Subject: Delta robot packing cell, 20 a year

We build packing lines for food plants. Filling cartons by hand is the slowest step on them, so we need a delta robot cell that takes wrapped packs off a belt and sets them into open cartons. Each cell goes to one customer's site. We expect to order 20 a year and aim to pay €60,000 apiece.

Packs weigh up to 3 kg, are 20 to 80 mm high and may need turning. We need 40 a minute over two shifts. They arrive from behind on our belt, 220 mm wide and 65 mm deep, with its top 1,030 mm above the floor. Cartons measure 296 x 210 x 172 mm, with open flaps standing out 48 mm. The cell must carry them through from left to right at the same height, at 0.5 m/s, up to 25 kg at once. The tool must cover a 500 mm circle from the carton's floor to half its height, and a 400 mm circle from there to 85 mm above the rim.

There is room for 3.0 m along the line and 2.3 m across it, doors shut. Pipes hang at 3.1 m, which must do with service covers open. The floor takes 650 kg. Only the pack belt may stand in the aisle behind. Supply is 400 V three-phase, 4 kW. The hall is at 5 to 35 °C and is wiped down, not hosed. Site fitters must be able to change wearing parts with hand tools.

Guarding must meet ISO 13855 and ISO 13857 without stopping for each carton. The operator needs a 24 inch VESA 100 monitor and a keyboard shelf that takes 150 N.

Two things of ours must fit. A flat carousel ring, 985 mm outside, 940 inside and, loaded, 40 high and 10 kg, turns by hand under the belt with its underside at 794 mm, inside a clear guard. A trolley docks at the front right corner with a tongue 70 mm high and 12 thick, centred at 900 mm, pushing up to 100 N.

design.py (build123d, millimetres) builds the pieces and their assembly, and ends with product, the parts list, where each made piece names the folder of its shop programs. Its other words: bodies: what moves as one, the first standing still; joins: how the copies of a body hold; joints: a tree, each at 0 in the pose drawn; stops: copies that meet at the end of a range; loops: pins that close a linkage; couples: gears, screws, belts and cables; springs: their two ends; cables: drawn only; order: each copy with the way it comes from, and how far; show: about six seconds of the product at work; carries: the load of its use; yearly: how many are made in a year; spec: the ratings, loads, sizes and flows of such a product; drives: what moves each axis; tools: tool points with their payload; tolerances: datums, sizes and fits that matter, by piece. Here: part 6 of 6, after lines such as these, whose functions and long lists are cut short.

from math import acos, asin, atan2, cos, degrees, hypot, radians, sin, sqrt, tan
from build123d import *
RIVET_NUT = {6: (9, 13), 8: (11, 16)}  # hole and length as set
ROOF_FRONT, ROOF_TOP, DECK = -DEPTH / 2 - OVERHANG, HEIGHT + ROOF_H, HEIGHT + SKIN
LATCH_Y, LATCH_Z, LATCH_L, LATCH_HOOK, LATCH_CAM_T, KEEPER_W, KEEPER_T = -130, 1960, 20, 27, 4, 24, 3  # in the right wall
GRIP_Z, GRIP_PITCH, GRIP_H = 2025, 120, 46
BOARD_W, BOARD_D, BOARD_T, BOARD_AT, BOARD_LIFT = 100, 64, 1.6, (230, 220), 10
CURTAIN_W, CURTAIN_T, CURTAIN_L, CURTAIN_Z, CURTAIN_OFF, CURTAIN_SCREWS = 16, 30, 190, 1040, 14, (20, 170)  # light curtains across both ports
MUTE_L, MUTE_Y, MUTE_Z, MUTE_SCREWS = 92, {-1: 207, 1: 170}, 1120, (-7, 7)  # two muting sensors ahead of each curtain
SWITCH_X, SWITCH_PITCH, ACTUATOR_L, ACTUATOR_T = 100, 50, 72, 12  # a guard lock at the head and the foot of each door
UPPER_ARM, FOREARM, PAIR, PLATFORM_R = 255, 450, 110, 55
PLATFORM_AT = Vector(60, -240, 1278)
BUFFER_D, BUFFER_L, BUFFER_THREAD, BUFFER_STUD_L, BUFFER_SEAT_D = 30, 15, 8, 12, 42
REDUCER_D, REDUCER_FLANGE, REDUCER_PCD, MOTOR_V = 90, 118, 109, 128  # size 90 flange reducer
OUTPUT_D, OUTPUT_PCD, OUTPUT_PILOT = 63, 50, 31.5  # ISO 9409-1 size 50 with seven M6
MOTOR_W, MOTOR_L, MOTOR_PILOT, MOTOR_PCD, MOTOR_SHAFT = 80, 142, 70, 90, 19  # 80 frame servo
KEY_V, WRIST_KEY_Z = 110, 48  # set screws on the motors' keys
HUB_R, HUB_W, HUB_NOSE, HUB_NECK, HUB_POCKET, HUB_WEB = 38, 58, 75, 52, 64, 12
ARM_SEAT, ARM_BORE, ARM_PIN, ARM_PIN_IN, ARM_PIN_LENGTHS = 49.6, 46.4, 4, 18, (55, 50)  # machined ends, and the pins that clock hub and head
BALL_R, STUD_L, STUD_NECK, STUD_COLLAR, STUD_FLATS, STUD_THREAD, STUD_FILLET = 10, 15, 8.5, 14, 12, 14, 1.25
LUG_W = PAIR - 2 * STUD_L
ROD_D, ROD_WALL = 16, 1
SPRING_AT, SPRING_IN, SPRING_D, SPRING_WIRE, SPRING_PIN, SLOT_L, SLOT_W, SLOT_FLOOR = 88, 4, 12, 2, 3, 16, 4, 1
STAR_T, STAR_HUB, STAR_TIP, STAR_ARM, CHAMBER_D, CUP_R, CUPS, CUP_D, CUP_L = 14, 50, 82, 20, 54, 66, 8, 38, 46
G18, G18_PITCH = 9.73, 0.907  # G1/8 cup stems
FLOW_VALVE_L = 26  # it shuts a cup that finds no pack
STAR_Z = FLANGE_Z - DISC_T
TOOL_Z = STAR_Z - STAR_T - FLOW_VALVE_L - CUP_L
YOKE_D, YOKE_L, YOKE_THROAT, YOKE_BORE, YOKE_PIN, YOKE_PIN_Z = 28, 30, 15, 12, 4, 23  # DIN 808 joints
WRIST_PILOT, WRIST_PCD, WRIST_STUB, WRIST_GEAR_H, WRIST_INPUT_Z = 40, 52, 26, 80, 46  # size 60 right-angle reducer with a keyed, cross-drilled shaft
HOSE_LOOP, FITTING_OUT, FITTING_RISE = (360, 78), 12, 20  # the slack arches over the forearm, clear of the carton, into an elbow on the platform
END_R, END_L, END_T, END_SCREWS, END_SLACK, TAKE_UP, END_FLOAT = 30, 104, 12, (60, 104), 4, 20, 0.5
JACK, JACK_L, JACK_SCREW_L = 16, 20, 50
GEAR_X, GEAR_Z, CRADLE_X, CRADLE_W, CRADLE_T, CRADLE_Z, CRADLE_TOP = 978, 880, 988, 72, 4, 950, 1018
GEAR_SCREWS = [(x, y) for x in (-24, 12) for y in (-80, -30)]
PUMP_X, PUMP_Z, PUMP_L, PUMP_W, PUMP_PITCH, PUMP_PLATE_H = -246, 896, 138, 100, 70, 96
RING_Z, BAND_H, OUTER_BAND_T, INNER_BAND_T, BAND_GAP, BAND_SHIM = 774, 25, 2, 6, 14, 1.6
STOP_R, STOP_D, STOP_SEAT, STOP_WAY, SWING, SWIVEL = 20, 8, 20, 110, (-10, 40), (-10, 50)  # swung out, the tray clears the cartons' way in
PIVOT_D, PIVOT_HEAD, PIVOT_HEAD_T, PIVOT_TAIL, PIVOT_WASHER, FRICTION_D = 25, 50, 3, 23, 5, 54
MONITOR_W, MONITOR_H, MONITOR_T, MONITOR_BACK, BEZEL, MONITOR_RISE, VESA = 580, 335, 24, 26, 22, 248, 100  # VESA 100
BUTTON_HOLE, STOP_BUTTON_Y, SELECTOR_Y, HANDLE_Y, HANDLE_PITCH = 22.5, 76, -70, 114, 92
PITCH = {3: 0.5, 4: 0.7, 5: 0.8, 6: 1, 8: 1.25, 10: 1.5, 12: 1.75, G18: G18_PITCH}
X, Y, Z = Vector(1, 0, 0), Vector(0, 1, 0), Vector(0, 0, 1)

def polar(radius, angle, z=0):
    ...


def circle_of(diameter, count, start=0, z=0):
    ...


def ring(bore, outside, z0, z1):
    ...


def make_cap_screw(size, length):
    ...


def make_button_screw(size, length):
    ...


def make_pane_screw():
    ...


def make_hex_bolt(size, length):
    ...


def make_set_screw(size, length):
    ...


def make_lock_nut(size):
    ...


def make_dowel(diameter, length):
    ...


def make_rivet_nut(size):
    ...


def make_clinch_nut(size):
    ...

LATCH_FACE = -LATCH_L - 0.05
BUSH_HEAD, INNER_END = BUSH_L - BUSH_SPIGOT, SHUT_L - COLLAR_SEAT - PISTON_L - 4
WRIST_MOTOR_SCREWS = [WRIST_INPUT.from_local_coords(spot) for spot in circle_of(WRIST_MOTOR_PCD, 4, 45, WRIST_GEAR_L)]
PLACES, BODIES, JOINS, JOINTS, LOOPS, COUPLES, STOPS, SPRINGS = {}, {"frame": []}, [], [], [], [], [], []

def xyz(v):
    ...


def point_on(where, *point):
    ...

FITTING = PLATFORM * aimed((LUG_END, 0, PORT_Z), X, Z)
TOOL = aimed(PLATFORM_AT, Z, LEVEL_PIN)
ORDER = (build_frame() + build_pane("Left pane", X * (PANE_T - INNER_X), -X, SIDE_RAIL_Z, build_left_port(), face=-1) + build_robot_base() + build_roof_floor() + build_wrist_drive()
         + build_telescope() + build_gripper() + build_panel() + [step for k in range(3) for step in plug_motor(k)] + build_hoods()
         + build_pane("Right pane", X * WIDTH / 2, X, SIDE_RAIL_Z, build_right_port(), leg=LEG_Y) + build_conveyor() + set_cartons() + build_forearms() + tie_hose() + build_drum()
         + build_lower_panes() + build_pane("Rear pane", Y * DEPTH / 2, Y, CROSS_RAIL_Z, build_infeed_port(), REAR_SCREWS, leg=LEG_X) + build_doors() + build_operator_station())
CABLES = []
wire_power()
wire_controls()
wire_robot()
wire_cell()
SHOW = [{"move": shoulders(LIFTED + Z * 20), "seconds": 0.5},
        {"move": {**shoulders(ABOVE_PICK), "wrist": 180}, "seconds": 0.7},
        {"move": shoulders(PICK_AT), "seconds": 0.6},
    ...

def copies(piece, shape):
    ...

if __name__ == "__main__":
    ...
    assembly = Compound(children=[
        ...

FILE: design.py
        *copies("Button screw M6x30", make_button_screw(6, 30)),  # Button screw M6x30
        *copies("Button screw M6x60", make_button_screw(6, 60)),  # Button screw M6x60
        *copies("Button screw M8x20", make_button_screw(8, 20)),  # Button screw M8x20
        *copies("Cap screw M3x6", make_cap_screw(3, 6)),  # Cap screw M3x6
        *copies("Cap screw M5x16, thread lock", make_cap_screw(5, 16)),  # Cap screw M5x16, thread lock
        *copies("Cap screw M5x20, thread lock", make_cap_screw(5, 20)),  # Cap screw M5x20, thread lock
        *copies("Cap screw M5x60, thread lock", make_cap_screw(5, 60)),  # Cap screw M5x60, thread lock
        *copies("Cap screw M6x20, thread lock", make_cap_screw(6, 20)),  # Cap screw M6x20, thread lock
        *copies("Cap screw M10x40", make_cap_screw(10, 40)),  # Cap screw M10x40
        *copies("Cap screw M12x60", make_cap_screw(12, 60)),  # Cap screw M12x60
        *copies("Dowel 5x12", make_dowel(5, 12)),  # Dowel 5x12
        *copies("Dowel 6x20", make_dowel(6, 20)),  # Dowel 6x20
        *copies("Hex bolt M6x16", make_hex_bolt(6, 16)),  # Hex bolt M6x16
        *copies("Hex bolt M8x20", make_hex_bolt(8, 20)),  # Hex bolt M8x20
        *copies("Lock nut M6", make_lock_nut(6)),  # Lock nut M6
        *copies("Lock nut M12", make_lock_nut(12)),  # Lock nut M12
        *copies("Set screw M4x5, thread lock", make_set_screw(4, 5)),  # Set screw M4x5, thread lock
        *copies("Set screw M5x6, thread lock", make_set_screw(5, 6)),  # Set screw M5x6, thread lock
        *copies("Set screw M5x8, thread lock", make_set_screw(5, 8)),  # Set screw M5x8, thread lock
        *copies("Jack screw", make_hex_bolt(6, JACK_SCREW_L)),  # Jack screw
        *copies("Insert M4", ring(4, 5, -8, 0)),  # Insert M4
        *copies("Clinch nut M4", make_clinch_nut(4)),  # Clinch nut M4
        *copies("Clinch nut M6", make_clinch_nut(6)),  # Clinch nut M6
        *copies("Rivet nut M6", make_rivet_nut(6)),  # Rivet nut M6
        *copies("Rivet nut M8", make_rivet_nut(8)),  # Rivet nut M8
        *copies("Guard spacer", ring(4.3, 10, 0, END_T)),  # Guard spacer
        *copies("Pivot washer", ring(13, 35, 0, PIVOT_WASHER)),  # Pivot washer
        *copies("Yoke pin", make_dowel(YOKE_PIN + 0.08, YOKE_D)),  # Yoke pin
        *copies("Spring anchor pin", make_dowel(SPRING_PIN + 0.08, 12)),  # Spring anchor pin
        *copies("Socket pin", make_dowel(SPRING_PIN + 0.08, ROD_D)),  # Socket pin
        *copies("Hub pin", make_dowel(ARM_PIN + 0.08, ARM_PIN_LENGTHS[0])),  # Hub pin
        *copies("Head pin", make_dowel(ARM_PIN + 0.08, ARM_PIN_LENGTHS[1])),  # Head pin
        *copies("Stop pin", make_dowel(STOP_D + 0.02, 28)),  # Stop pin
        *copies("Pane screw", make_pane_screw()),  # Pane screw
    ])

STAINLESS, ALUMINIUM, STRONG, ACETAL = "stainless steel 304", "aluminium 6061-T6", "aluminium 7075-T6", "acetal (POM)"
SATIN, BRIGHT, ANODISED, DARK, GOLD = "brushed stainless steel", "stainless steel", "aluminium", "#26272b anodised aluminium", "#b99648 anodised aluminium"
TINTED, GREENISH, BLACK, GREY = "#a9c8e4 clear", "#bfd9cf clear", "black plastic", "light grey plastic"
SERVO = "AC servo motor 400 V 750 W, 2.39 N m, 3000 rpm, with 24 V brake 3.2 N m and multi-turn absolute encoder"
REDUCER = "two-stage planetary reducer size 90, 30:1, flange output on a crossed roller bearing"
WRIST_SERVO = "AC servo motor 400 V 200 W, 0.64 N m, 3000 rpm, with absolute encoder"
WRIST_REDUCER = "right-angle hypoid reducer size 60, 10:1, with cross-drilled shaft"
SMALL_SPLINE = "preloaded ball spline size 12, 18 N m static, with machined ends"
GEARMOTOR = "right-angle servo gearmotor 400 V 180 W, 20:1, with encoder"
ISOLATOR = "main switch with handle, three poles, 400 V 25 A, for a 22.5 hole"
GAS_SPRING, LATCH = "gas spring 8/18 with eyes, 300 N, 485 long, stroke 200", "quarter-turn latch with friction spring, for an 8 mm square key and a 22.5 hole"
GUARD_LOCK = "coded guard lock 24 V 3.6 W, two channels, locked by spring and freed by solenoid or key, 1000 N, with 20 N magnetic latching"
CARDAN, HINGE, MONITOR = "universal joint DIN 808, 28 x 60", "stainless butt hinge 104 x 90 with a stop at 110 degrees", "monitor 24 inch, 24 V 25 W, VESA 100"


def made(name, material, finish, **words):
    return {"folder": name.lower().replace(" ", "_"), "material": material, "finish": finish, **words}


def bought(name, finish=None, grams=None, **words):
    return {key: value for key, value in {"bought": name, "finish": finish, "grams": grams, **words}.items() if value}


def female(size, points, way, depth, pitch=None):
    return [{"male": False, "d": size, "pitch": pitch or PITCH[size], "from": xyz(p), "to": xyz(Vector(p) + way * depth)} for p in points]


def male(size, length, pitch=None, top=0):
    return [{"male": True, "d": size, "pitch": pitch or PITCH[size], "from": [0, 0, top], "to": [0, 0, top - length]}]


CURTAIN_THREADS, ACTUATOR_THREADS = female(4, [(0, 0, z - CURTAIN_L / 2) for z in CURTAIN_SCREWS], Y, 10), female(4, [(x * SWITCH_PITCH / 2, 0) for x in (-1, 1)], Z, 10)

product = {
    "name": "Delta robot carton-packing cell",
    "yearly": 20,
    "pieces": {
        "Foot plate": made("Foot plate", STAINLESS, SATIN),
        "Left front leg": made("Left front leg", STAINLESS, SATIN),
        "Right front leg": made("Right front leg", STAINLESS, SATIN),
        "Rear leg": made("Rear leg", STAINLESS, SATIN),
        "Front rail": made("Front rail", STAINLESS, SATIN),
        "Right rail": made("Right rail", STAINLESS, SATIN),
        "Rear rail": made("Rear rail", STAINLESS, SATIN),
        "Left rail": made("Left rail", STAINLESS, SATIN),
        "Front top rail": made("Front top rail", STAINLESS, SATIN),
        "Right top rail": made("Right top rail", STAINLESS, SATIN),
        "Rear top rail": made("Rear top rail", STAINLESS, SATIN),
        "Left top rail": made("Left top rail", STAINLESS, SATIN),
        "Brace": made("Brace", STAINLESS, SATIN),
        "Mounting pad": made("Mounting pad", STAINLESS, SATIN),
        "Docking bracket": made("Docking bracket", STAINLESS, SATIN),
        "Roof floor": made("Roof floor", STAINLESS, SATIN),
        "Gland bracket": made("Gland bracket", STAINLESS, SATIN),
        "Rear hood": made("Rear hood", STAINLESS, SATIN),
        "Hood rib": made("Hood rib", STAINLESS, SATIN),
        "Hood gusset": made("Hood gusset", STAINLESS, SATIN),
        "Stay block": made("Stay block", STAINLESS, SATIN),
        "Latch keeper": made("Latch keeper", STAINLESS, SATIN),
        "Gas spring tube": bought(GAS_SPRING, "black paint", 170),
        "Gas spring rod": bought(GAS_SPRING, BRIGHT, 125),
        "Stay spacer": bought("spacer sleeve 8.1 x 14 x 6", BRIGHT, 5, material=STAINLESS),
        "Shoulder screw, thread lock": bought("shoulder screw ISO 7379 8 x 16, M6", BRIGHT, 14, material=STAINLESS, threads=male(6, 11)),
        "Latch housing": bought(LATCH, BRIGHT, 45, material=STAINLESS, threads=male(22, LATCH_L, 1.5)),
        "Latch spindle": bought(LATCH, BRIGHT, 22, material=STAINLESS, threads=female(4, [(0, 0, LATCH_FACE + 8)], -Z, LATCH_CAM_T + 7.7)),
        "Latch hook": bought("hook cam for a quarter-turn latch", BRIGHT, 22, material=STAINLESS),
        "Latch nut": bought("thin nut M22x1.5", BRIGHT, 10, material=STAINLESS, threads=female(22, [(0, 0)], Z, 5, 1.5)),
        "Hood handle": bought("stainless bow handle 12, 120 centres, M6", BRIGHT, 170, material=STAINLESS, threads=female(6, [(side * GRIP_PITCH / 2, 0) for side in (-1, 1)], Z, 12)),
        "Service hatch": made("Service hatch", STAINLESS, SATIN),
        "Middle hood": made("Middle hood", STAINLESS, SATIN),
        "Left hood": made("Left hood", STAINLESS, SATIN),
        "Right hood": made("Right hood", STAINLESS, SATIN),
        "Left top panel": made("Left top panel", STAINLESS, SATIN),
        "Right top panel": made("Right top panel", STAINLESS, SATIN),
        "Left front panel": made("Left front panel", STAINLESS, SATIN),
        "Right front panel": made("Right front panel", STAINLESS, SATIN),
        "Roof post": made("Roof post", STAINLESS, SATIN),
        "Lid post": made("Lid post", STAINLESS, SATIN),
        "Floor seal": bought("self-adhesive EPDM sponge strip 8 x 3", "grey rubber", 25, material="rubber EPDM"),
        "Rear seam seal": bought("EPDM T profile 8 x 9, cut for the rear seam", "light grey rubber", 36, material="rubber EPDM"),
        "Front seam seal": bought("EPDM T profile 8 x 9, cut for the front seam", "light grey rubber", 23, material="rubber EPDM"),
        "Middle seam seal": bought("EPDM T profile 8 x 9, cut for the middle seam", "light grey rubber", 16, material="rubber EPDM"),
        "Wall seam seal": bought("EPDM T profile 8 x 9, cut for the wall seam", "light grey rubber", 5, material="rubber EPDM"),

        "Side seam seal": bought("EPDM T profile 8 x 3, cut for the side seam", "light grey rubber", 2, material="rubber EPDM"),
        "Robot beam": made("Robot beam", STAINLESS, SATIN),
        "Wrist plate": made("Wrist plate", STAINLESS, SATIN),
        "Door stop": made("Door stop", STAINLESS, SATIN),
        "Rear pane": made("Rear pane", "PC", TINTED),
        "Right pane": made("Right pane", "PC", TINTED),
        "Left pane": made("Left pane", "PC", "clear"),
        "Front lower pane": made("Front lower pane", "PC", TINTED),
        "Left lower pane": made("Left lower pane", "PC", "clear"),
        "Port shield": made("Port shield", "PC", "clear"),
        "Tunnel mouth": made("Tunnel mouth", "PC", "clear"),
        "Tunnel wall": made("Tunnel wall", "PC", "clear"),
        "Tunnel roof": made("Tunnel roof", "PC", "clear"),
        "Infeed flange": made("Infeed flange", "PC", "clear"),
        "Infeed wall": made("Infeed wall", "PC", "clear"),
        "Infeed deck": made("Infeed deck", "PC", "clear"),
        "Light curtain sender": bought("sender of a safety light curtain 24 V, type 4, 14 mm resolution, 190 long", ANODISED, 120, threads=CURTAIN_THREADS),
        "Light curtain receiver": bought("receiver of a safety light curtain 24 V, type 4, 14 mm resolution, 190 long", ANODISED, 120, threads=CURTAIN_THREADS),
        "Muting sensor": bought("photoelectric muting sensor 24 V with background suppression, on its arm", ANODISED, 60, threads=female(4, [(0, y) for y in MUTE_SCREWS], Z, 10)),
        "Door": made("Door", "PC", TINTED),
        "Long door bar": made("Long door bar", STAINLESS, BRIGHT),
        "Short door bar": made("Short door bar", STAINLESS, BRIGHT),
        "Bar block": made("Bar block", STAINLESS, BRIGHT),
        "Hinge frame leaf": bought(HINGE, BRIGHT, 230, material=STAINLESS),
        "Hinge door leaf": bought(HINGE, BRIGHT, 160, material=STAINLESS),
        "Guard lock": bought(GUARD_LOCK, ANODISED, 230),
        "Guard lock bolt": bought(GUARD_LOCK, BRIGHT, 4, material="stainless steel 420"),
        "Door actuator": bought("coded actuator with tongue, for the guard lock", BRIGHT, 110, material="zinc", threads=ACTUATOR_THREADS),
        "Door bumper": bought("FOOT 16x3"),
        "Base plate": made("Base plate", ALUMINIUM, DARK),
        "Hanger": made("Hanger", ALUMINIUM, ANODISED),
        "Conduit holder": made("Conduit holder", STAINLESS, SATIN),
        "Drive bracket": made("Drive bracket", ALUMINIUM, DARK),
        "Drive cover": made("Drive cover", "PA12", "#7d8288 plastic"),
        "Cover cap": made("Cover cap", "PA12", "#7d8288 plastic"),
        "Motor fan": bought("axial fan 60 x 25 with grille, 24 V 3 W, 40 m3/h", BLACK, 70, material="PA6-GF30"),
        "Eye bolt": bought("DIN 580 M10 lifting eye", BRIGHT, 110, material=STAINLESS, threads=male(10, 17)),
        "Arm buffer": bought("polyurethane buffer 30 x 15, 90 Shore A, with M8 stud", "black rubber", 18, material="TPU", threads=male(BUFFER_THREAD, BUFFER_STUD_L)),
        "Reducer housing": bought(REDUCER, "blackened steel", 1900, threads=female(5, circle_of(MOTOR_PCD, 4, 45, MOTOR_V), -Z, 14)),
        "Reducer output bearing": bought(REDUCER, "steel", 260),
        "Reducer lip seal": bought(REDUCER, "black rubber", 15),
        "Reducer output": bought(REDUCER, "steel", 1150, threads=female(6, circle_of(OUTPUT_PCD, 8, 0, HUB_W / 2)[1:], Z, 11)),
        "Reducer sun": bought(REDUCER, "steel", 175, threads=female(5, [(18, 0, KEY_V)], -X, 5.7)),
        "Motor housing": bought(SERVO, "black paint", 850),
        "Motor stator": bought(SERVO, "copper", 900),
        "Motor front bearing": bought(SERVO, "steel", 70),
        "Motor rear bearing": bought(SERVO, "steel", 30),
        "Motor brake": bought(SERVO, "blackened steel", 520),
        "Motor encoder": bought(SERVO, "green plastic", 60),
        "Motor rotor": bought(SERVO, "steel", 680),
        "Motor plug": bought("keyed latching plug 12 x 18 of a ready-made servo lead, 400 V 9 A", BLACK, 8, material="PA6-GF30"),
        "Arm hub": made("Arm hub", ALUMINIUM, DARK),
        "Hub cap": made("Hub cap", ALUMINIUM, ANODISED),
        "Arm tube": made("Arm tube", ALUMINIUM, ANODISED),
        "Elbow head": made("Elbow head", ALUMINIUM, ANODISED),
        "Elbow pin": made("Elbow pin", STRONG, GOLD, threads=[t for side in (-1, 1) for t in female(8, [(0, 0, side * LUG_W / 2)], -side * Z, STUD_THREAD + 2)]),
        "Ball stud": made("Ball stud", "stainless steel 420", BRIGHT, threads=male(8, STUD_THREAD - 2.5, top=-STUD_L - 2.5)),
        "Forearm socket": made("Forearm socket", STRONG, GOLD),
        "Socket liner": made("Socket liner", ACETAL, "white plastic"),
        "Forearm tube": made("Forearm tube", STAINLESS, BRIGHT),
        "Forearm spring": bought("extension spring with hooks, wire 2, outside 12, 32 coils, free length 82, 125 N as fitted", BRIGHT, 27, material="stainless spring steel 301"),
        "Platform": made("Platform", STRONG, ANODISED, threads=[t for way in (0, 120, 240) for side in (-90, 90) for t in female(8, [polar(PLATFORM_R, way) + polar(LUG_W / 2, way + side)], -polar(1, way + side), STUD_THREAD + 2)]),
        "Hose fitting": bought("swivel elbow push-in fitting M6 for 8 mm hose", "brass", 16, threads=male(6, 5)),
        "Seal sleeve": made("Seal sleeve", "brass C360", "brass"),
        "Bearing retainer": made("Bearing retainer", STAINLESS, BRIGHT),
        "Tool spindle": made("Tool spindle", "stainless steel 303", BRIGHT),
        "Spindle nut": bought("DIN 981 KM2 self-locking bearing nut M15x1", BRIGHT, 10, threads=female(15, [(0, 0)], Z, 5, 1)),
        "Spindle bearing outer ring": bought("BEARING 6002", BRIGHT),
        "Spindle bearing inner ring": bought("BEARING 6002", BRIGHT),
        "Floating bearing outer ring": bought("BEARING 6804", BRIGHT),
        "Floating bearing inner ring": bought("BEARING 6804", BRIGHT),
        "Spindle seal": bought("ORING 12.5x1.5"),
        "Upper rotary seal": bought("ORING 14.5x1.5"),
        "Lower rotary seal": bought("ORING 16.5x1.5"),
        "Sleeve seal": bought("ORING 29.5x1.5"),
        "Manifold seal": bought("ORING 58x2"),
        "Gripper disc": made("Gripper disc", ALUMINIUM, ANODISED),
        "Gripper manifold": made("Gripper manifold", ALUMINIUM, DARK),
        "Bonded seal": bought("self-centring bonded sealing washer M5, stainless with a nitrile lip", BRIGHT, 0.3, material=STAINLESS),
        "Airway plug, thread sealant": bought("ISO4026 M8x6", BRIGHT),
        "Suction cup": bought("bellows suction cup 38 mm, nitrile, with G1/8 holder", "black rubber", 28, material="rubber NBR", threads=male(G18, 5, top=5)),
        "Flow valve": bought("vacuum flow check valve G1/8, with filter", DARK, 12, material=ALUMINIUM, threads=male(G18, 5, top=5) + female(G18, [(0, 0, -FLOW_VALVE_L)], Z, 7)),
        "Joint yoke": bought(CARDAN, "brass", 70),
        "Keyed yoke": bought(CARDAN, "brass", 64),
        "Joint cross": bought(CARDAN, "steel", 28),
        "Telescope piston": made("Telescope piston", "stainless steel 303", BRIGHT),
        "Telescope tube": made("Telescope tube", ALUMINIUM, ANODISED),
        "Telescope bush": made("Telescope bush", STRONG, ANODISED),
        "Telescope collar": made("Telescope collar", STRONG, DARK),
        "Inner spline shaft": bought(SMALL_SPLINE, BRIGHT, 335, material="stainless steel 420", threads=female(5, [(0, 0, INNER_END)], -Z, 12)),
        "Inner spline nut": bought(SMALL_SPLINE, BRIGHT, 45, material="stainless steel 420"),
        "Small cushion": bought("polyurethane washer 12 x 24 x 5", "black rubber", 2, material="TPU"),
        "Wrist reducer housing": bought(WRIST_REDUCER, "blackened steel", 560, threads=female(5, circle_of(WRIST_PCD, 4, 45), Z, 12) + female(5, WRIST_MOTOR_SCREWS, -Y, 14)),
        "Wrist bell": made("Wrist bell", ALUMINIUM, ANODISED),
        "Wrist reducer output": bought(WRIST_REDUCER, "steel", 250),
        "Wrist reducer sun": bought(WRIST_REDUCER, "steel", 70, threads=female(5, [(15, 0, WRIST_KEY_Z)], -X, 5.7)),
        "Wrist motor housing": bought(WRIST_SERVO, "black paint", 280),
        "Wrist motor stator": bought(WRIST_SERVO, "copper", 270),
        "Wrist motor front bearing": bought(WRIST_SERVO, "steel", 30),
        "Wrist motor rear bearing": bought(WRIST_SERVO, "steel", 12),
        "Wrist motor encoder": bought(WRIST_SERVO, "green plastic", 35),
        "Wrist motor rotor": bought(WRIST_SERVO, "steel", 195),
        "Conveyor bed": made("Conveyor bed", STAINLESS, SATIN),
        "Tail roller": made("Tail roller", STAINLESS, SATIN),
        "Head roller": made("Head roller", STAINLESS, SATIN),
        "Jack block": made("Jack block", STAINLESS, SATIN),
        "Support plate": made("Support plate", STAINLESS, SATIN),
        "Tie rod": made("Tie rod", STAINLESS, SATIN),
        "Clamp angle": made("Clamp angle", STAINLESS, SATIN),
        "Rest angle": made("Rest angle", STAINLESS, SATIN),
        "Drive cradle": made("Drive cradle", STAINLESS, SATIN),
        "Pump plate": made("Pump plate", STAINLESS, SATIN),
        "Guard plate": made("Guard plate", STAINLESS, SATIN),
        "Outer band": made("Outer band", STAINLESS, SATIN),
        "Inner band": made("Inner band", STAINLESS, SATIN),
        "End plate": made("End plate", ALUMINIUM, ANODISED),
        "Tail plate": made("Tail plate", ALUMINIUM, ANODISED),
        "Bearing cap": made("Bearing cap", STAINLESS, BRIGHT),
        "Nip guard": made("Nip guard", "PA12", BLACK),
        "Belt guard": made("Belt guard", "PA12", BLACK),
        "Roller bearing outer ring": bought("BEARING 6002", BRIGHT),
        "Roller bearing inner ring": bought("BEARING 6002", BRIGHT),
        "Conveyor belt": bought("polyurethane fabric conveyor belt 200 x 2, closed by a plastic hinge lace", "#6f6d6b rubber", 1900, material="TPU"),
        "Blanking plug": bought("blanking plug 14", BLACK, 1, material="LDPE"),
        "Hand hole plug": bought("blanking plug 50", GREY, 5, material="LDPE"),
        "Clamp lever": bought("clamping lever with M8 x 20 stud", "black paint", 120, threads=male(8, 20)),
        "Belt gearbox": bought(GEARMOTOR, "black paint", 2400, threads=female(6, [(CRADLE_X - GEAR_X + x, y, CRADLE_Z - GEAR_Z) for x, y in GEAR_SCREWS], -Z, 14)),
        "Belt motor": bought(GEARMOTOR, ANODISED, 2300),
        "Belt gearbox shaft": bought(GEARMOTOR, "steel", 250),
        "Toothed pulley": bought("toothed pulley HTD 5M, 28 teeth, 15 wide, bore 14", ANODISED, 80, threads=female(5, [(15, 0, 22)], -X, 8)),
        "Toothed belt": bought("toothed belt HTD 635-5M-15", "black rubber", 35, material="rubber CR"),
        "Photo eye": bought("diffuse photoelectric sensor 24 V on its bracket", BLACK, 45),
        "Vacuum pump": bought("rotary vane vacuum pump 400 V 120 W, 3 m3/h, with non-return valve", "#2a3236 paint", 4200, threads=female(6, [(a * PUMP_PITCH / 2, b * PUMP_PITCH / 2) for a in (-1, 1) for b in (-1, 1)], Z, 12)),
        "Carton": bought("corrugated carton 296 x 210 x 172", "#b08d5b card", 190, material="card", prop=True),
        "Front drum half": made("Front drum half", "acrylic", GREENISH),
        "Rear drum half": made("Rear drum half", "acrylic", GREENISH),
        "Outer drum lug": made("Outer drum lug", "acrylic", GREENISH),
        "Inner drum lug": made("Inner drum lug", "acrylic", GREENISH),
        "Ring roller": bought("ball-bearing skate wheel 40 x 12 on an M6 stud", "steel", 55, threads=male(6, INNER_BAND_T)),
        "Ring spacer": bought("spacer sleeve 6.4 x 11 x 14", BRIGHT, 7, material=STAINLESS),
        "Wall bracket": made("Wall bracket", ALUMINIUM, ANODISED),
        "Swing link": made("Swing link", ALUMINIUM, ANODISED),
        "Lead cover": made("Lead cover", "PA12", GREY),
        "Swing pin": made("Swing pin", STAINLESS, BRIGHT),
        "Swivel pin": made("Swivel pin", STAINLESS, BRIGHT),
        "Friction disc": made("Friction disc", ACETAL, BLACK),
        "Monitor strap": made("Monitor strap", STAINLESS, SATIN),
        "Tray spar": made("Tray spar", STAINLESS, SATIN),
        "Keyboard tray": made("Keyboard tray", STAINLESS, SATIN),
        "Monitor case": bought(MONITOR, BLACK, 2300, threads=female(4, [(a * VESA / 2, b * VESA / 2) for a in (-1, 1) for b in (-1, 1)], Z, 10)),
        "Monitor screen": bought(MONITOR, "#dcdcde plastic", 1100),
        "Keyboard": bought("wireless compact keyboard", "#2e2e30 plastic", 450),
        "Mouse": bought("wireless mouse", BLACK, 90),
        "Box bracket": made("Box bracket", STAINLESS, SATIN),
        "Bracket lip": made("Bracket lip", STAINLESS, SATIN),
        "Box cleat": made("Box cleat", STAINLESS, "black paint"),
        "Button box": made("Button box", STAINLESS, "black paint"),
        "Box post": made("Box post", STAINLESS, "black paint"),
        "Button panel": made("Button panel", STAINLESS, SATIN),
        "Edge rail": made("Edge rail", ALUMINIUM, GOLD),
        "Box handle": bought("aluminium bow handle, 92 centres, M4", ANODISED, 26, threads=female(4, [(side * HANDLE_PITCH / 2, 0) for side in (-1, 1)], Z, 9)),
        "Emergency stop button": bought("emergency stop mushroom head 40, for a 22.5 hole", "#d23a3a plastic", 30, threads=male(22, 10, 1)),
        "Stop collar": bought("emergency stop collar, yellow", "#d9a514 plastic", 10),
        "Stop contact block": bought("contact block, two NC, 24 V 2 A", BLACK, 25, threads=female(22, [(0, 0)], -Z, 10, 1)),
        "Selector knob": bought("selector switch head, reset and run, for a 22.5 hole", BLACK, 20, threads=male(22, 10, 1)),
        "Selector contact block": bought("contact block, two NO, 24 V 2 A", BLACK, 25, threads=female(22, [(0, 0)], -Z, 10, 1)),
        "Isolator knob": bought(ISOLATOR, "#d23a3a plastic", 30, threads=male(22, 10, 1)),
        "Isolator block": bought(ISOLATOR, GREY, 140, threads=female(22, [(0, 0)], -Z, 10, 1)),
        "Brake release button": bought("guarded push button head, spring return, for a 22.5 hole", "white plastic", 15, threads=male(22, 10, 1)),
        "Release contact block": bought("contact block, one NO, 24 V 3 A", BLACK, 25, threads=female(22, [(0, 0)], -Z, 10, 1)),
        "Panel plate": made("Panel plate", "galvanised steel DX51D", "zinc steel"),
        "Brake board": made("Brake board", "FR4", "green plastic"),
        "Shoulder servo drive": bought("servo drive 400 V 750 W, 2.6 A, 8 A peak, with brake output, safe stop 1 and 2, safe position limits, safe position sent over the bus and safe torque off", BLACK, 1500),
        "Small servo drive": bought("servo drive 400 V 400 W, 1.5 A, 4.5 A peak, with safe stop 1 and 2 and safe torque off", BLACK, 1300),
        "Mains filter": bought("three-phase mains filter 400 V 16 A", "zinc steel", 900),
        "Braking resistor": bought("braking resistor 150 ohm 100 W with thermal switch", ANODISED, 300),
        "Motion controller": bought("motion controller and computer 24 V 30 W, with a safety part that limits a delta robot's place", GREY, 1300),
        "Vacuum valve": bought("latching 3/2 vacuum valve 24 V 4 W with filter and vacuum switch", ANODISED, 180),
        "DIN rail": bought("mounting rail EN 60715 35 x 7.5, 560 long", "zinc steel", 195),
        "Short DIN rail": bought("mounting rail EN 60715 35 x 7.5, 104 long", "zinc steel", 36),
        "Terminal block": bought("terminal block, five poles with earth, 400 V 24 A", GREY, 90, material="PA6 V0"),
        "Breaker": bought("circuit breaker, three poles, 400 V C16", GREY, 360, material="PA6 V0"),
        "Contactor": bought("safety contactor 400 V 18 A, coil 24 V", GREY, 480, material="PA6 V0"),
        "Power supply": bought("power supply 400 V to 24 V 10 A", GREY, 900, material="PA6 V0"),
        "Safety relay": bought("configurable safety relay 24 V, twenty inputs, muting, guard lock control, instant and delayed outputs, manual reset", GREY, 300, material="PA6 V0"),
        "IO module": bought("bus input and output module 24 V, 8 in, 8 out, with 400 V motor starter", GREY, 180, material="PA6 V0"),
        "Fuse module": bought("electronic fuse module 24 V, twelve channels of 1 to 4 A", GREY, 170, material="PA6 V0"),
        "Network switch": bought("network switch 24 V, five ports", GREY, 150, material="PA6 V0"),
        "Board pillar": bought("hexagon pillar M3 x 10, male and female", "brass", 2, threads=male(3, 5) + female(3, [(0, 0, BOARD_LIFT)], -Z, 7)),
        "Panel spacer": bought("spacer sleeve 6.4 x 14 x 8", BRIGHT, 8, material=STAINLESS),
        "Filter fan": bought("filter fan 24 V 6 W, 60 m3/h, for a 125 square hole", GREY, 420, material="ABS V0"),
        "Outlet filter": bought("outlet filter, for a 125 square hole", GREY, 110, material="ABS V0"),
        "Conduit fitting": bought("conduit gland M25x1.5 for 28 mm braided conduit", BRIGHT, 70, material="brass C360", threads=male(25, 9, 1.5)),
        "Motor conduit fitting": bought("swivel conduit gland M32x1.5 for 30 mm braided conduit, bore 26", BRIGHT, 95, material="brass C360", threads=male(32, 9, 1.5)),
        "Earth lug": bought("ring terminal M6, 6 mm2", "tin", 3, material="copper"),
        "Earth screw": bought("ISO7380 M6x16", BRIGHT),
        "Short earth screw": bought("ISO7380 M6x10", BRIGHT),
        "Washer M6": bought("ISO7089 M6", BRIGHT),
        "Washer M12": bought("ISO7089 M12", BRIGHT),
        "Large grommet": bought("cable grommet for a 32 hole", "black rubber", 3, material="rubber EPDM"),
        "Small grommet": bought("cable grommet for a 12 hole", "black rubber", 1, material="rubber EPDM"),
        "Wide cable sleeve": bought("sleeve grommet 32 x 92", "black rubber", 17, material="rubber EPDM"),
        "Narrow cable sleeve": bought("sleeve grommet 12 x 92", "black rubber", 6, material="rubber EPDM"),
        "Edge ferrule": bought("knurled stainless cable ferrule for a 32 hole", BRIGHT, 10, material=STAINLESS),
        "Arm hose tie": bought("cable tie 4.8 x 200", "light grey plastic", 1, material="PA6", flexible=True),
        "Forearm hose tie": bought("cable tie 4.8 x 120", "light grey plastic", 0.4, material="PA6", flexible=True),
        "Supply gland": bought("cable gland M25x1.5", GREY, 18, material="PA6", threads=male(25, 10, 1.5)),
        "Gland nut": bought("gland lock nut M25x1.5", GREY, 3, material="PA6", threads=female(25, [(0, 0)], Z, 5, 1.5)),
        "Motor conduit nut": bought("gland lock nut M32x1.5", BRIGHT, 13, material="brass C360", threads=female(32, [(0, 0)], Z, 5, 1.5)),
        "Button screw M3x8": bought("ISO7380 M3x8", BRIGHT),
        "Button screw M4x6": bought("ISO7380 M4x6", BRIGHT),
        "Button screw M4x8": bought("ISO7380 M4x8", BRIGHT),
        "Button screw M4x16": bought("ISO7380 M4x16", BRIGHT),
        "Security screw M4x16": bought("button head security screw M4 x 16, pin-hexagon drive", BRIGHT, 2, material=STAINLESS, threads=male(4, 16)),
        "Button screw M4x22": bought("ISO7380 M4x22", BRIGHT),
        "Button screw M4x30": bought("ISO7380 M4x30", BRIGHT),
        "Button screw M5x12": bought("ISO7380 M5x12", BRIGHT),
        "Button screw M5x12, thread lock": bought("ISO7380 M5x12", BRIGHT),
        "Button screw M6x10": bought("ISO7380 M6x10", BRIGHT),
        "Button screw M6x12": bought("ISO7380 M6x12", BRIGHT),
        "Button screw M6x16": bought("ISO7380 M6x16", BRIGHT),
        "Button screw M6x20": bought("ISO7380 M6x20", BRIGHT),
        "Button screw M6x22": bought("ISO7380 M6x22", BRIGHT),
        "Button screw M6x22, thread lock": bought("ISO7380 M6x22", "blackened steel"),
        "Button screw M6x25": bought("ISO7380 M6x25", BRIGHT),
        "Button screw M6x30": bought("ISO7380 M6x30", BRIGHT),
        "Button screw M6x60": bought("ISO7380 M6x60", BRIGHT),
        "Button screw M8x20": bought("ISO7380 M8x20", BRIGHT),
        "Cap screw M3x6": bought("ISO4762 M3x6", BRIGHT),
        "Cap screw M5x16, thread lock": bought("ISO4762 M5x16", BRIGHT),
        "Cap screw M5x20, thread lock": bought("ISO4762 M5x20", BRIGHT),
        "Cap screw M5x60, thread lock": bought("ISO4762 M5x60", BRIGHT),
        "Cap screw M6x20, thread lock": bought("ISO4762 M6x20", BRIGHT),
        "Cap screw M10x40": bought("ISO4762 M10x40", BRIGHT),
        "Cap screw M12x60": bought("ISO4762 M12x60", BRIGHT),
        "Dowel 5x12": bought("ISO2338 5x12", BRIGHT),
        "Dowel 6x20": bought("ISO2338 6x20", BRIGHT),
        "Hex bolt M6x16": bought("ISO4017 M6x16", BRIGHT),
        "Hex bolt M8x20": bought("ISO4017 M8x20", BRIGHT),
        "Lock nut M6": bought("ISO7040 M6", BRIGHT),
        "Lock nut M12": bought("ISO7040 M12", BRIGHT),
        "Set screw M4x5, thread lock": bought("ISO4026 M4x5", BRIGHT),
        "Set screw M5x6, thread lock": bought("ISO4026 M5x6", BRIGHT),
        "Set screw M5x8, thread lock": bought("ISO4026 M5x8", BRIGHT),
        "Jack screw": bought("ISO4017 M6x50", BRIGHT),
        "Insert M4": bought("INSERT M4x8"),
        "Clinch nut M4": bought("CLINCH M4", BRIGHT, material="stainless steel 420"),
        "Clinch nut M6": bought("CLINCH M6", BRIGHT, material="stainless steel 420"),
        "Rivet nut M6": bought("knurled stainless rivet nut M6, flush head, for a 4 mm wall", BRIGHT, 4, material=STAINLESS, threads=female(6, [(0, 0, -RIVET_NUT[6][1])], Z, 7)),
        "Rivet nut M8": bought("knurled stainless rivet nut M8, flush head, for a 4 mm wall", BRIGHT, 6, material=STAINLESS, threads=female(8, [(0, 0, -RIVET_NUT[8][1])], Z, 9)),
        "Guard spacer": bought("spacer sleeve 4.3 x 10 x 12", BRIGHT, 6, material=STAINLESS),
        "Pivot washer": bought("heavy washer DIN 6340 M12", BRIGHT, 33, material=STAINLESS),
        "Yoke pin": bought("coiled spring pin ISO 8750 4 x 28", BRIGHT, 2, material="stainless spring steel 301"),
        "Spring anchor pin": bought("coiled spring pin ISO 8750 3 x 12", BRIGHT, 0.5, material="stainless spring steel 301"),
        "Socket pin": bought("coiled spring pin ISO 8750 3 x 16", BRIGHT, 0.7, material="stainless spring steel 301"),
        "Hub pin": bought("coiled spring pin ISO 8750 4 x 55", BRIGHT, 4, material="stainless spring steel 301"),
        "Head pin": bought("coiled spring pin ISO 8750 4 x 50", BRIGHT, 3.6, material="stainless spring steel 301"),
        "Stop pin": bought("hardened dowel pin ISO 8734 8 x 28", BRIGHT, 11, material="stainless steel 420"),
        "Pane screw": bought("sealing screw M6 x 20 with captive 18 mm rubber-faced washer", BRIGHT, 8, material=STAINLESS, threads=male(6, 20)),
    },
    "bodies": BODIES,
    "joins": JOINS,
    "joints": JOINTS,
    "stops": STOPS,
    "loops": LOOPS,
    "couples": COUPLES,
    "springs": SPRINGS,
    "drives": [
        *({"joint": f"shoulder {k}", "by": [f"Motor stator-{k}", f"Motor rotor-{k}"], "rated": 64, "peak": 150, "speed": 600, "brake": True} for k in (1, 2, 3)),
        {"joint": "wrist", "by": ["Wrist motor stator-1", "Wrist motor rotor-1"], "rated": 6, "peak": 16, "speed": 1800},
        {"joint": "belt", "by": ["Belt gearbox-1", "Belt gearbox shaft-1"], "rated": 10, "peak": 20, "speed": 900},
    ],
    # The cups cover a circle of 500 from the carton's floor to half its height, and of 400 from there to 85 above its rim; packs are 20 to 80 high.
    "tools": [{"on": "Gripper manifold-1", "at": xyz(PLATFORM_AT + Z * TOOL_Z), "payload_kg": 3}],
    # 400 V, three phases and earth, 16 A: gland, terminal block, main switch, breaker, filter; from there
    #   through both contactors in series to the five servo drives (3 x 2.6 A, 2 x 1.5 A; one DC link with the braking resistor),
    #   to the power supply, and through the IO module's motor starter to the vacuum pump (0.4 A).
    # Earth: from the terminal block to screws of their own on frame, panel, rear hood and robot base; a strap from the frame to the conveyor; a core in each motor's cable.
    # 24 V 10 A from the power supply through the fuse module: controller 1.3 A with the monitor 1 A, IO module 0.6 A, switch 0.2 A, two roof fans 0.5 A, three motor fans 0.4 A,
    #   and three channels to the safety relay: its coils or, in their stead, the four guard locks, with light curtains and muting sensors 1.3 A, the drives' logic 2.5 A,
    #   and over its delayed contact the brake board 1.5 A.
    # Brake release: a channel of its own runs through the NC contacts of both contactors and the button to the brake board (1.5 A, in place of the delayed contact's).
    #   With the drives dead, all three brakes are open while it is held, so that the arms can be moved by hand.
    # Shoulder motors 1 to 3: power (orange) and encoder (green) from their drives, brake (blue, 0.5 A) from the brake board and fan (blue), in one braided conduit each.
    #   Each drive switches its own brake through the board. The fourth conduit holds the vacuum hose and the robot's earth.
    # Wrist motor: power and encoder from the fourth drive, inside the roof. Belt motor: one hybrid lead from the fifth drive, down the right front leg.
    # Stop button, selector, guard locks, light curtains and muting sensors go to the safety relay. On the button, or with the selector off run, the drives brake at once (safe stop 1),
    #   and 0.3 s later it drops the contactors, safe torque off and the brakes' supply. Only then does it free the doors. Valve and pump stay on, so the pack stays on the cups.
    # A broken curtain brings all axes to a monitored standstill (safe stop 2) in 0.15 s: 0.025 s to sense, and a ramp that asks under 64 N m of a loaded shoulder.
    #   For that ISO 13855 asks 300; both beams lie 350 from the nearest that gripper or elbow comes.
    # A curtain is muted when both its sensors see a carton while the belt runs, until the carton has cleared it or the belt has run 500; the carton then fills the port.
    "cables": CABLES,
    "order": ORDER,
    "show": SHOW,
    "carries": [{"on": ["Keyboard tray-1"], "newtons": 150}, {"on": ["Conveyor bed-1"], "newtons": 250}],
    "tolerances": {"Arm hub": {"general": "ISO 2768-mK", "datums": [[-OUTPUT_D / 2, 0, HUB_W / 2], [0, 0, HUB_W / 2 + 1]],
                               "features": [{"at": [OUTPUT_PCD / 2, 0, HUB_W / 2 - 6], "d": 6, "size": "H7", "position": 0.025}]},
                   "together": [["Base plate", "Drive bracket"], ["Tool spindle", "Gripper disc"]]},
    "spec": {"grams": 600000, "size": [None, None, ROOF_TOP], "volts": 400, "watts": 4000, "mates": [["Monitor strap-1", "VESA 100"]],
             "flows": [{"of": "air", "bar": 0.6, "in": xyz(point_on(TOOL, CUP_R, 0, STAR_Z - STAR_T - FLOW_VALVE_L - 8)), "out": xyz(point_on(FITTING, FITTING_RISE - 2, 0, FITTING_OUT))}]},  # the 0.6 bar are a vacuum
}
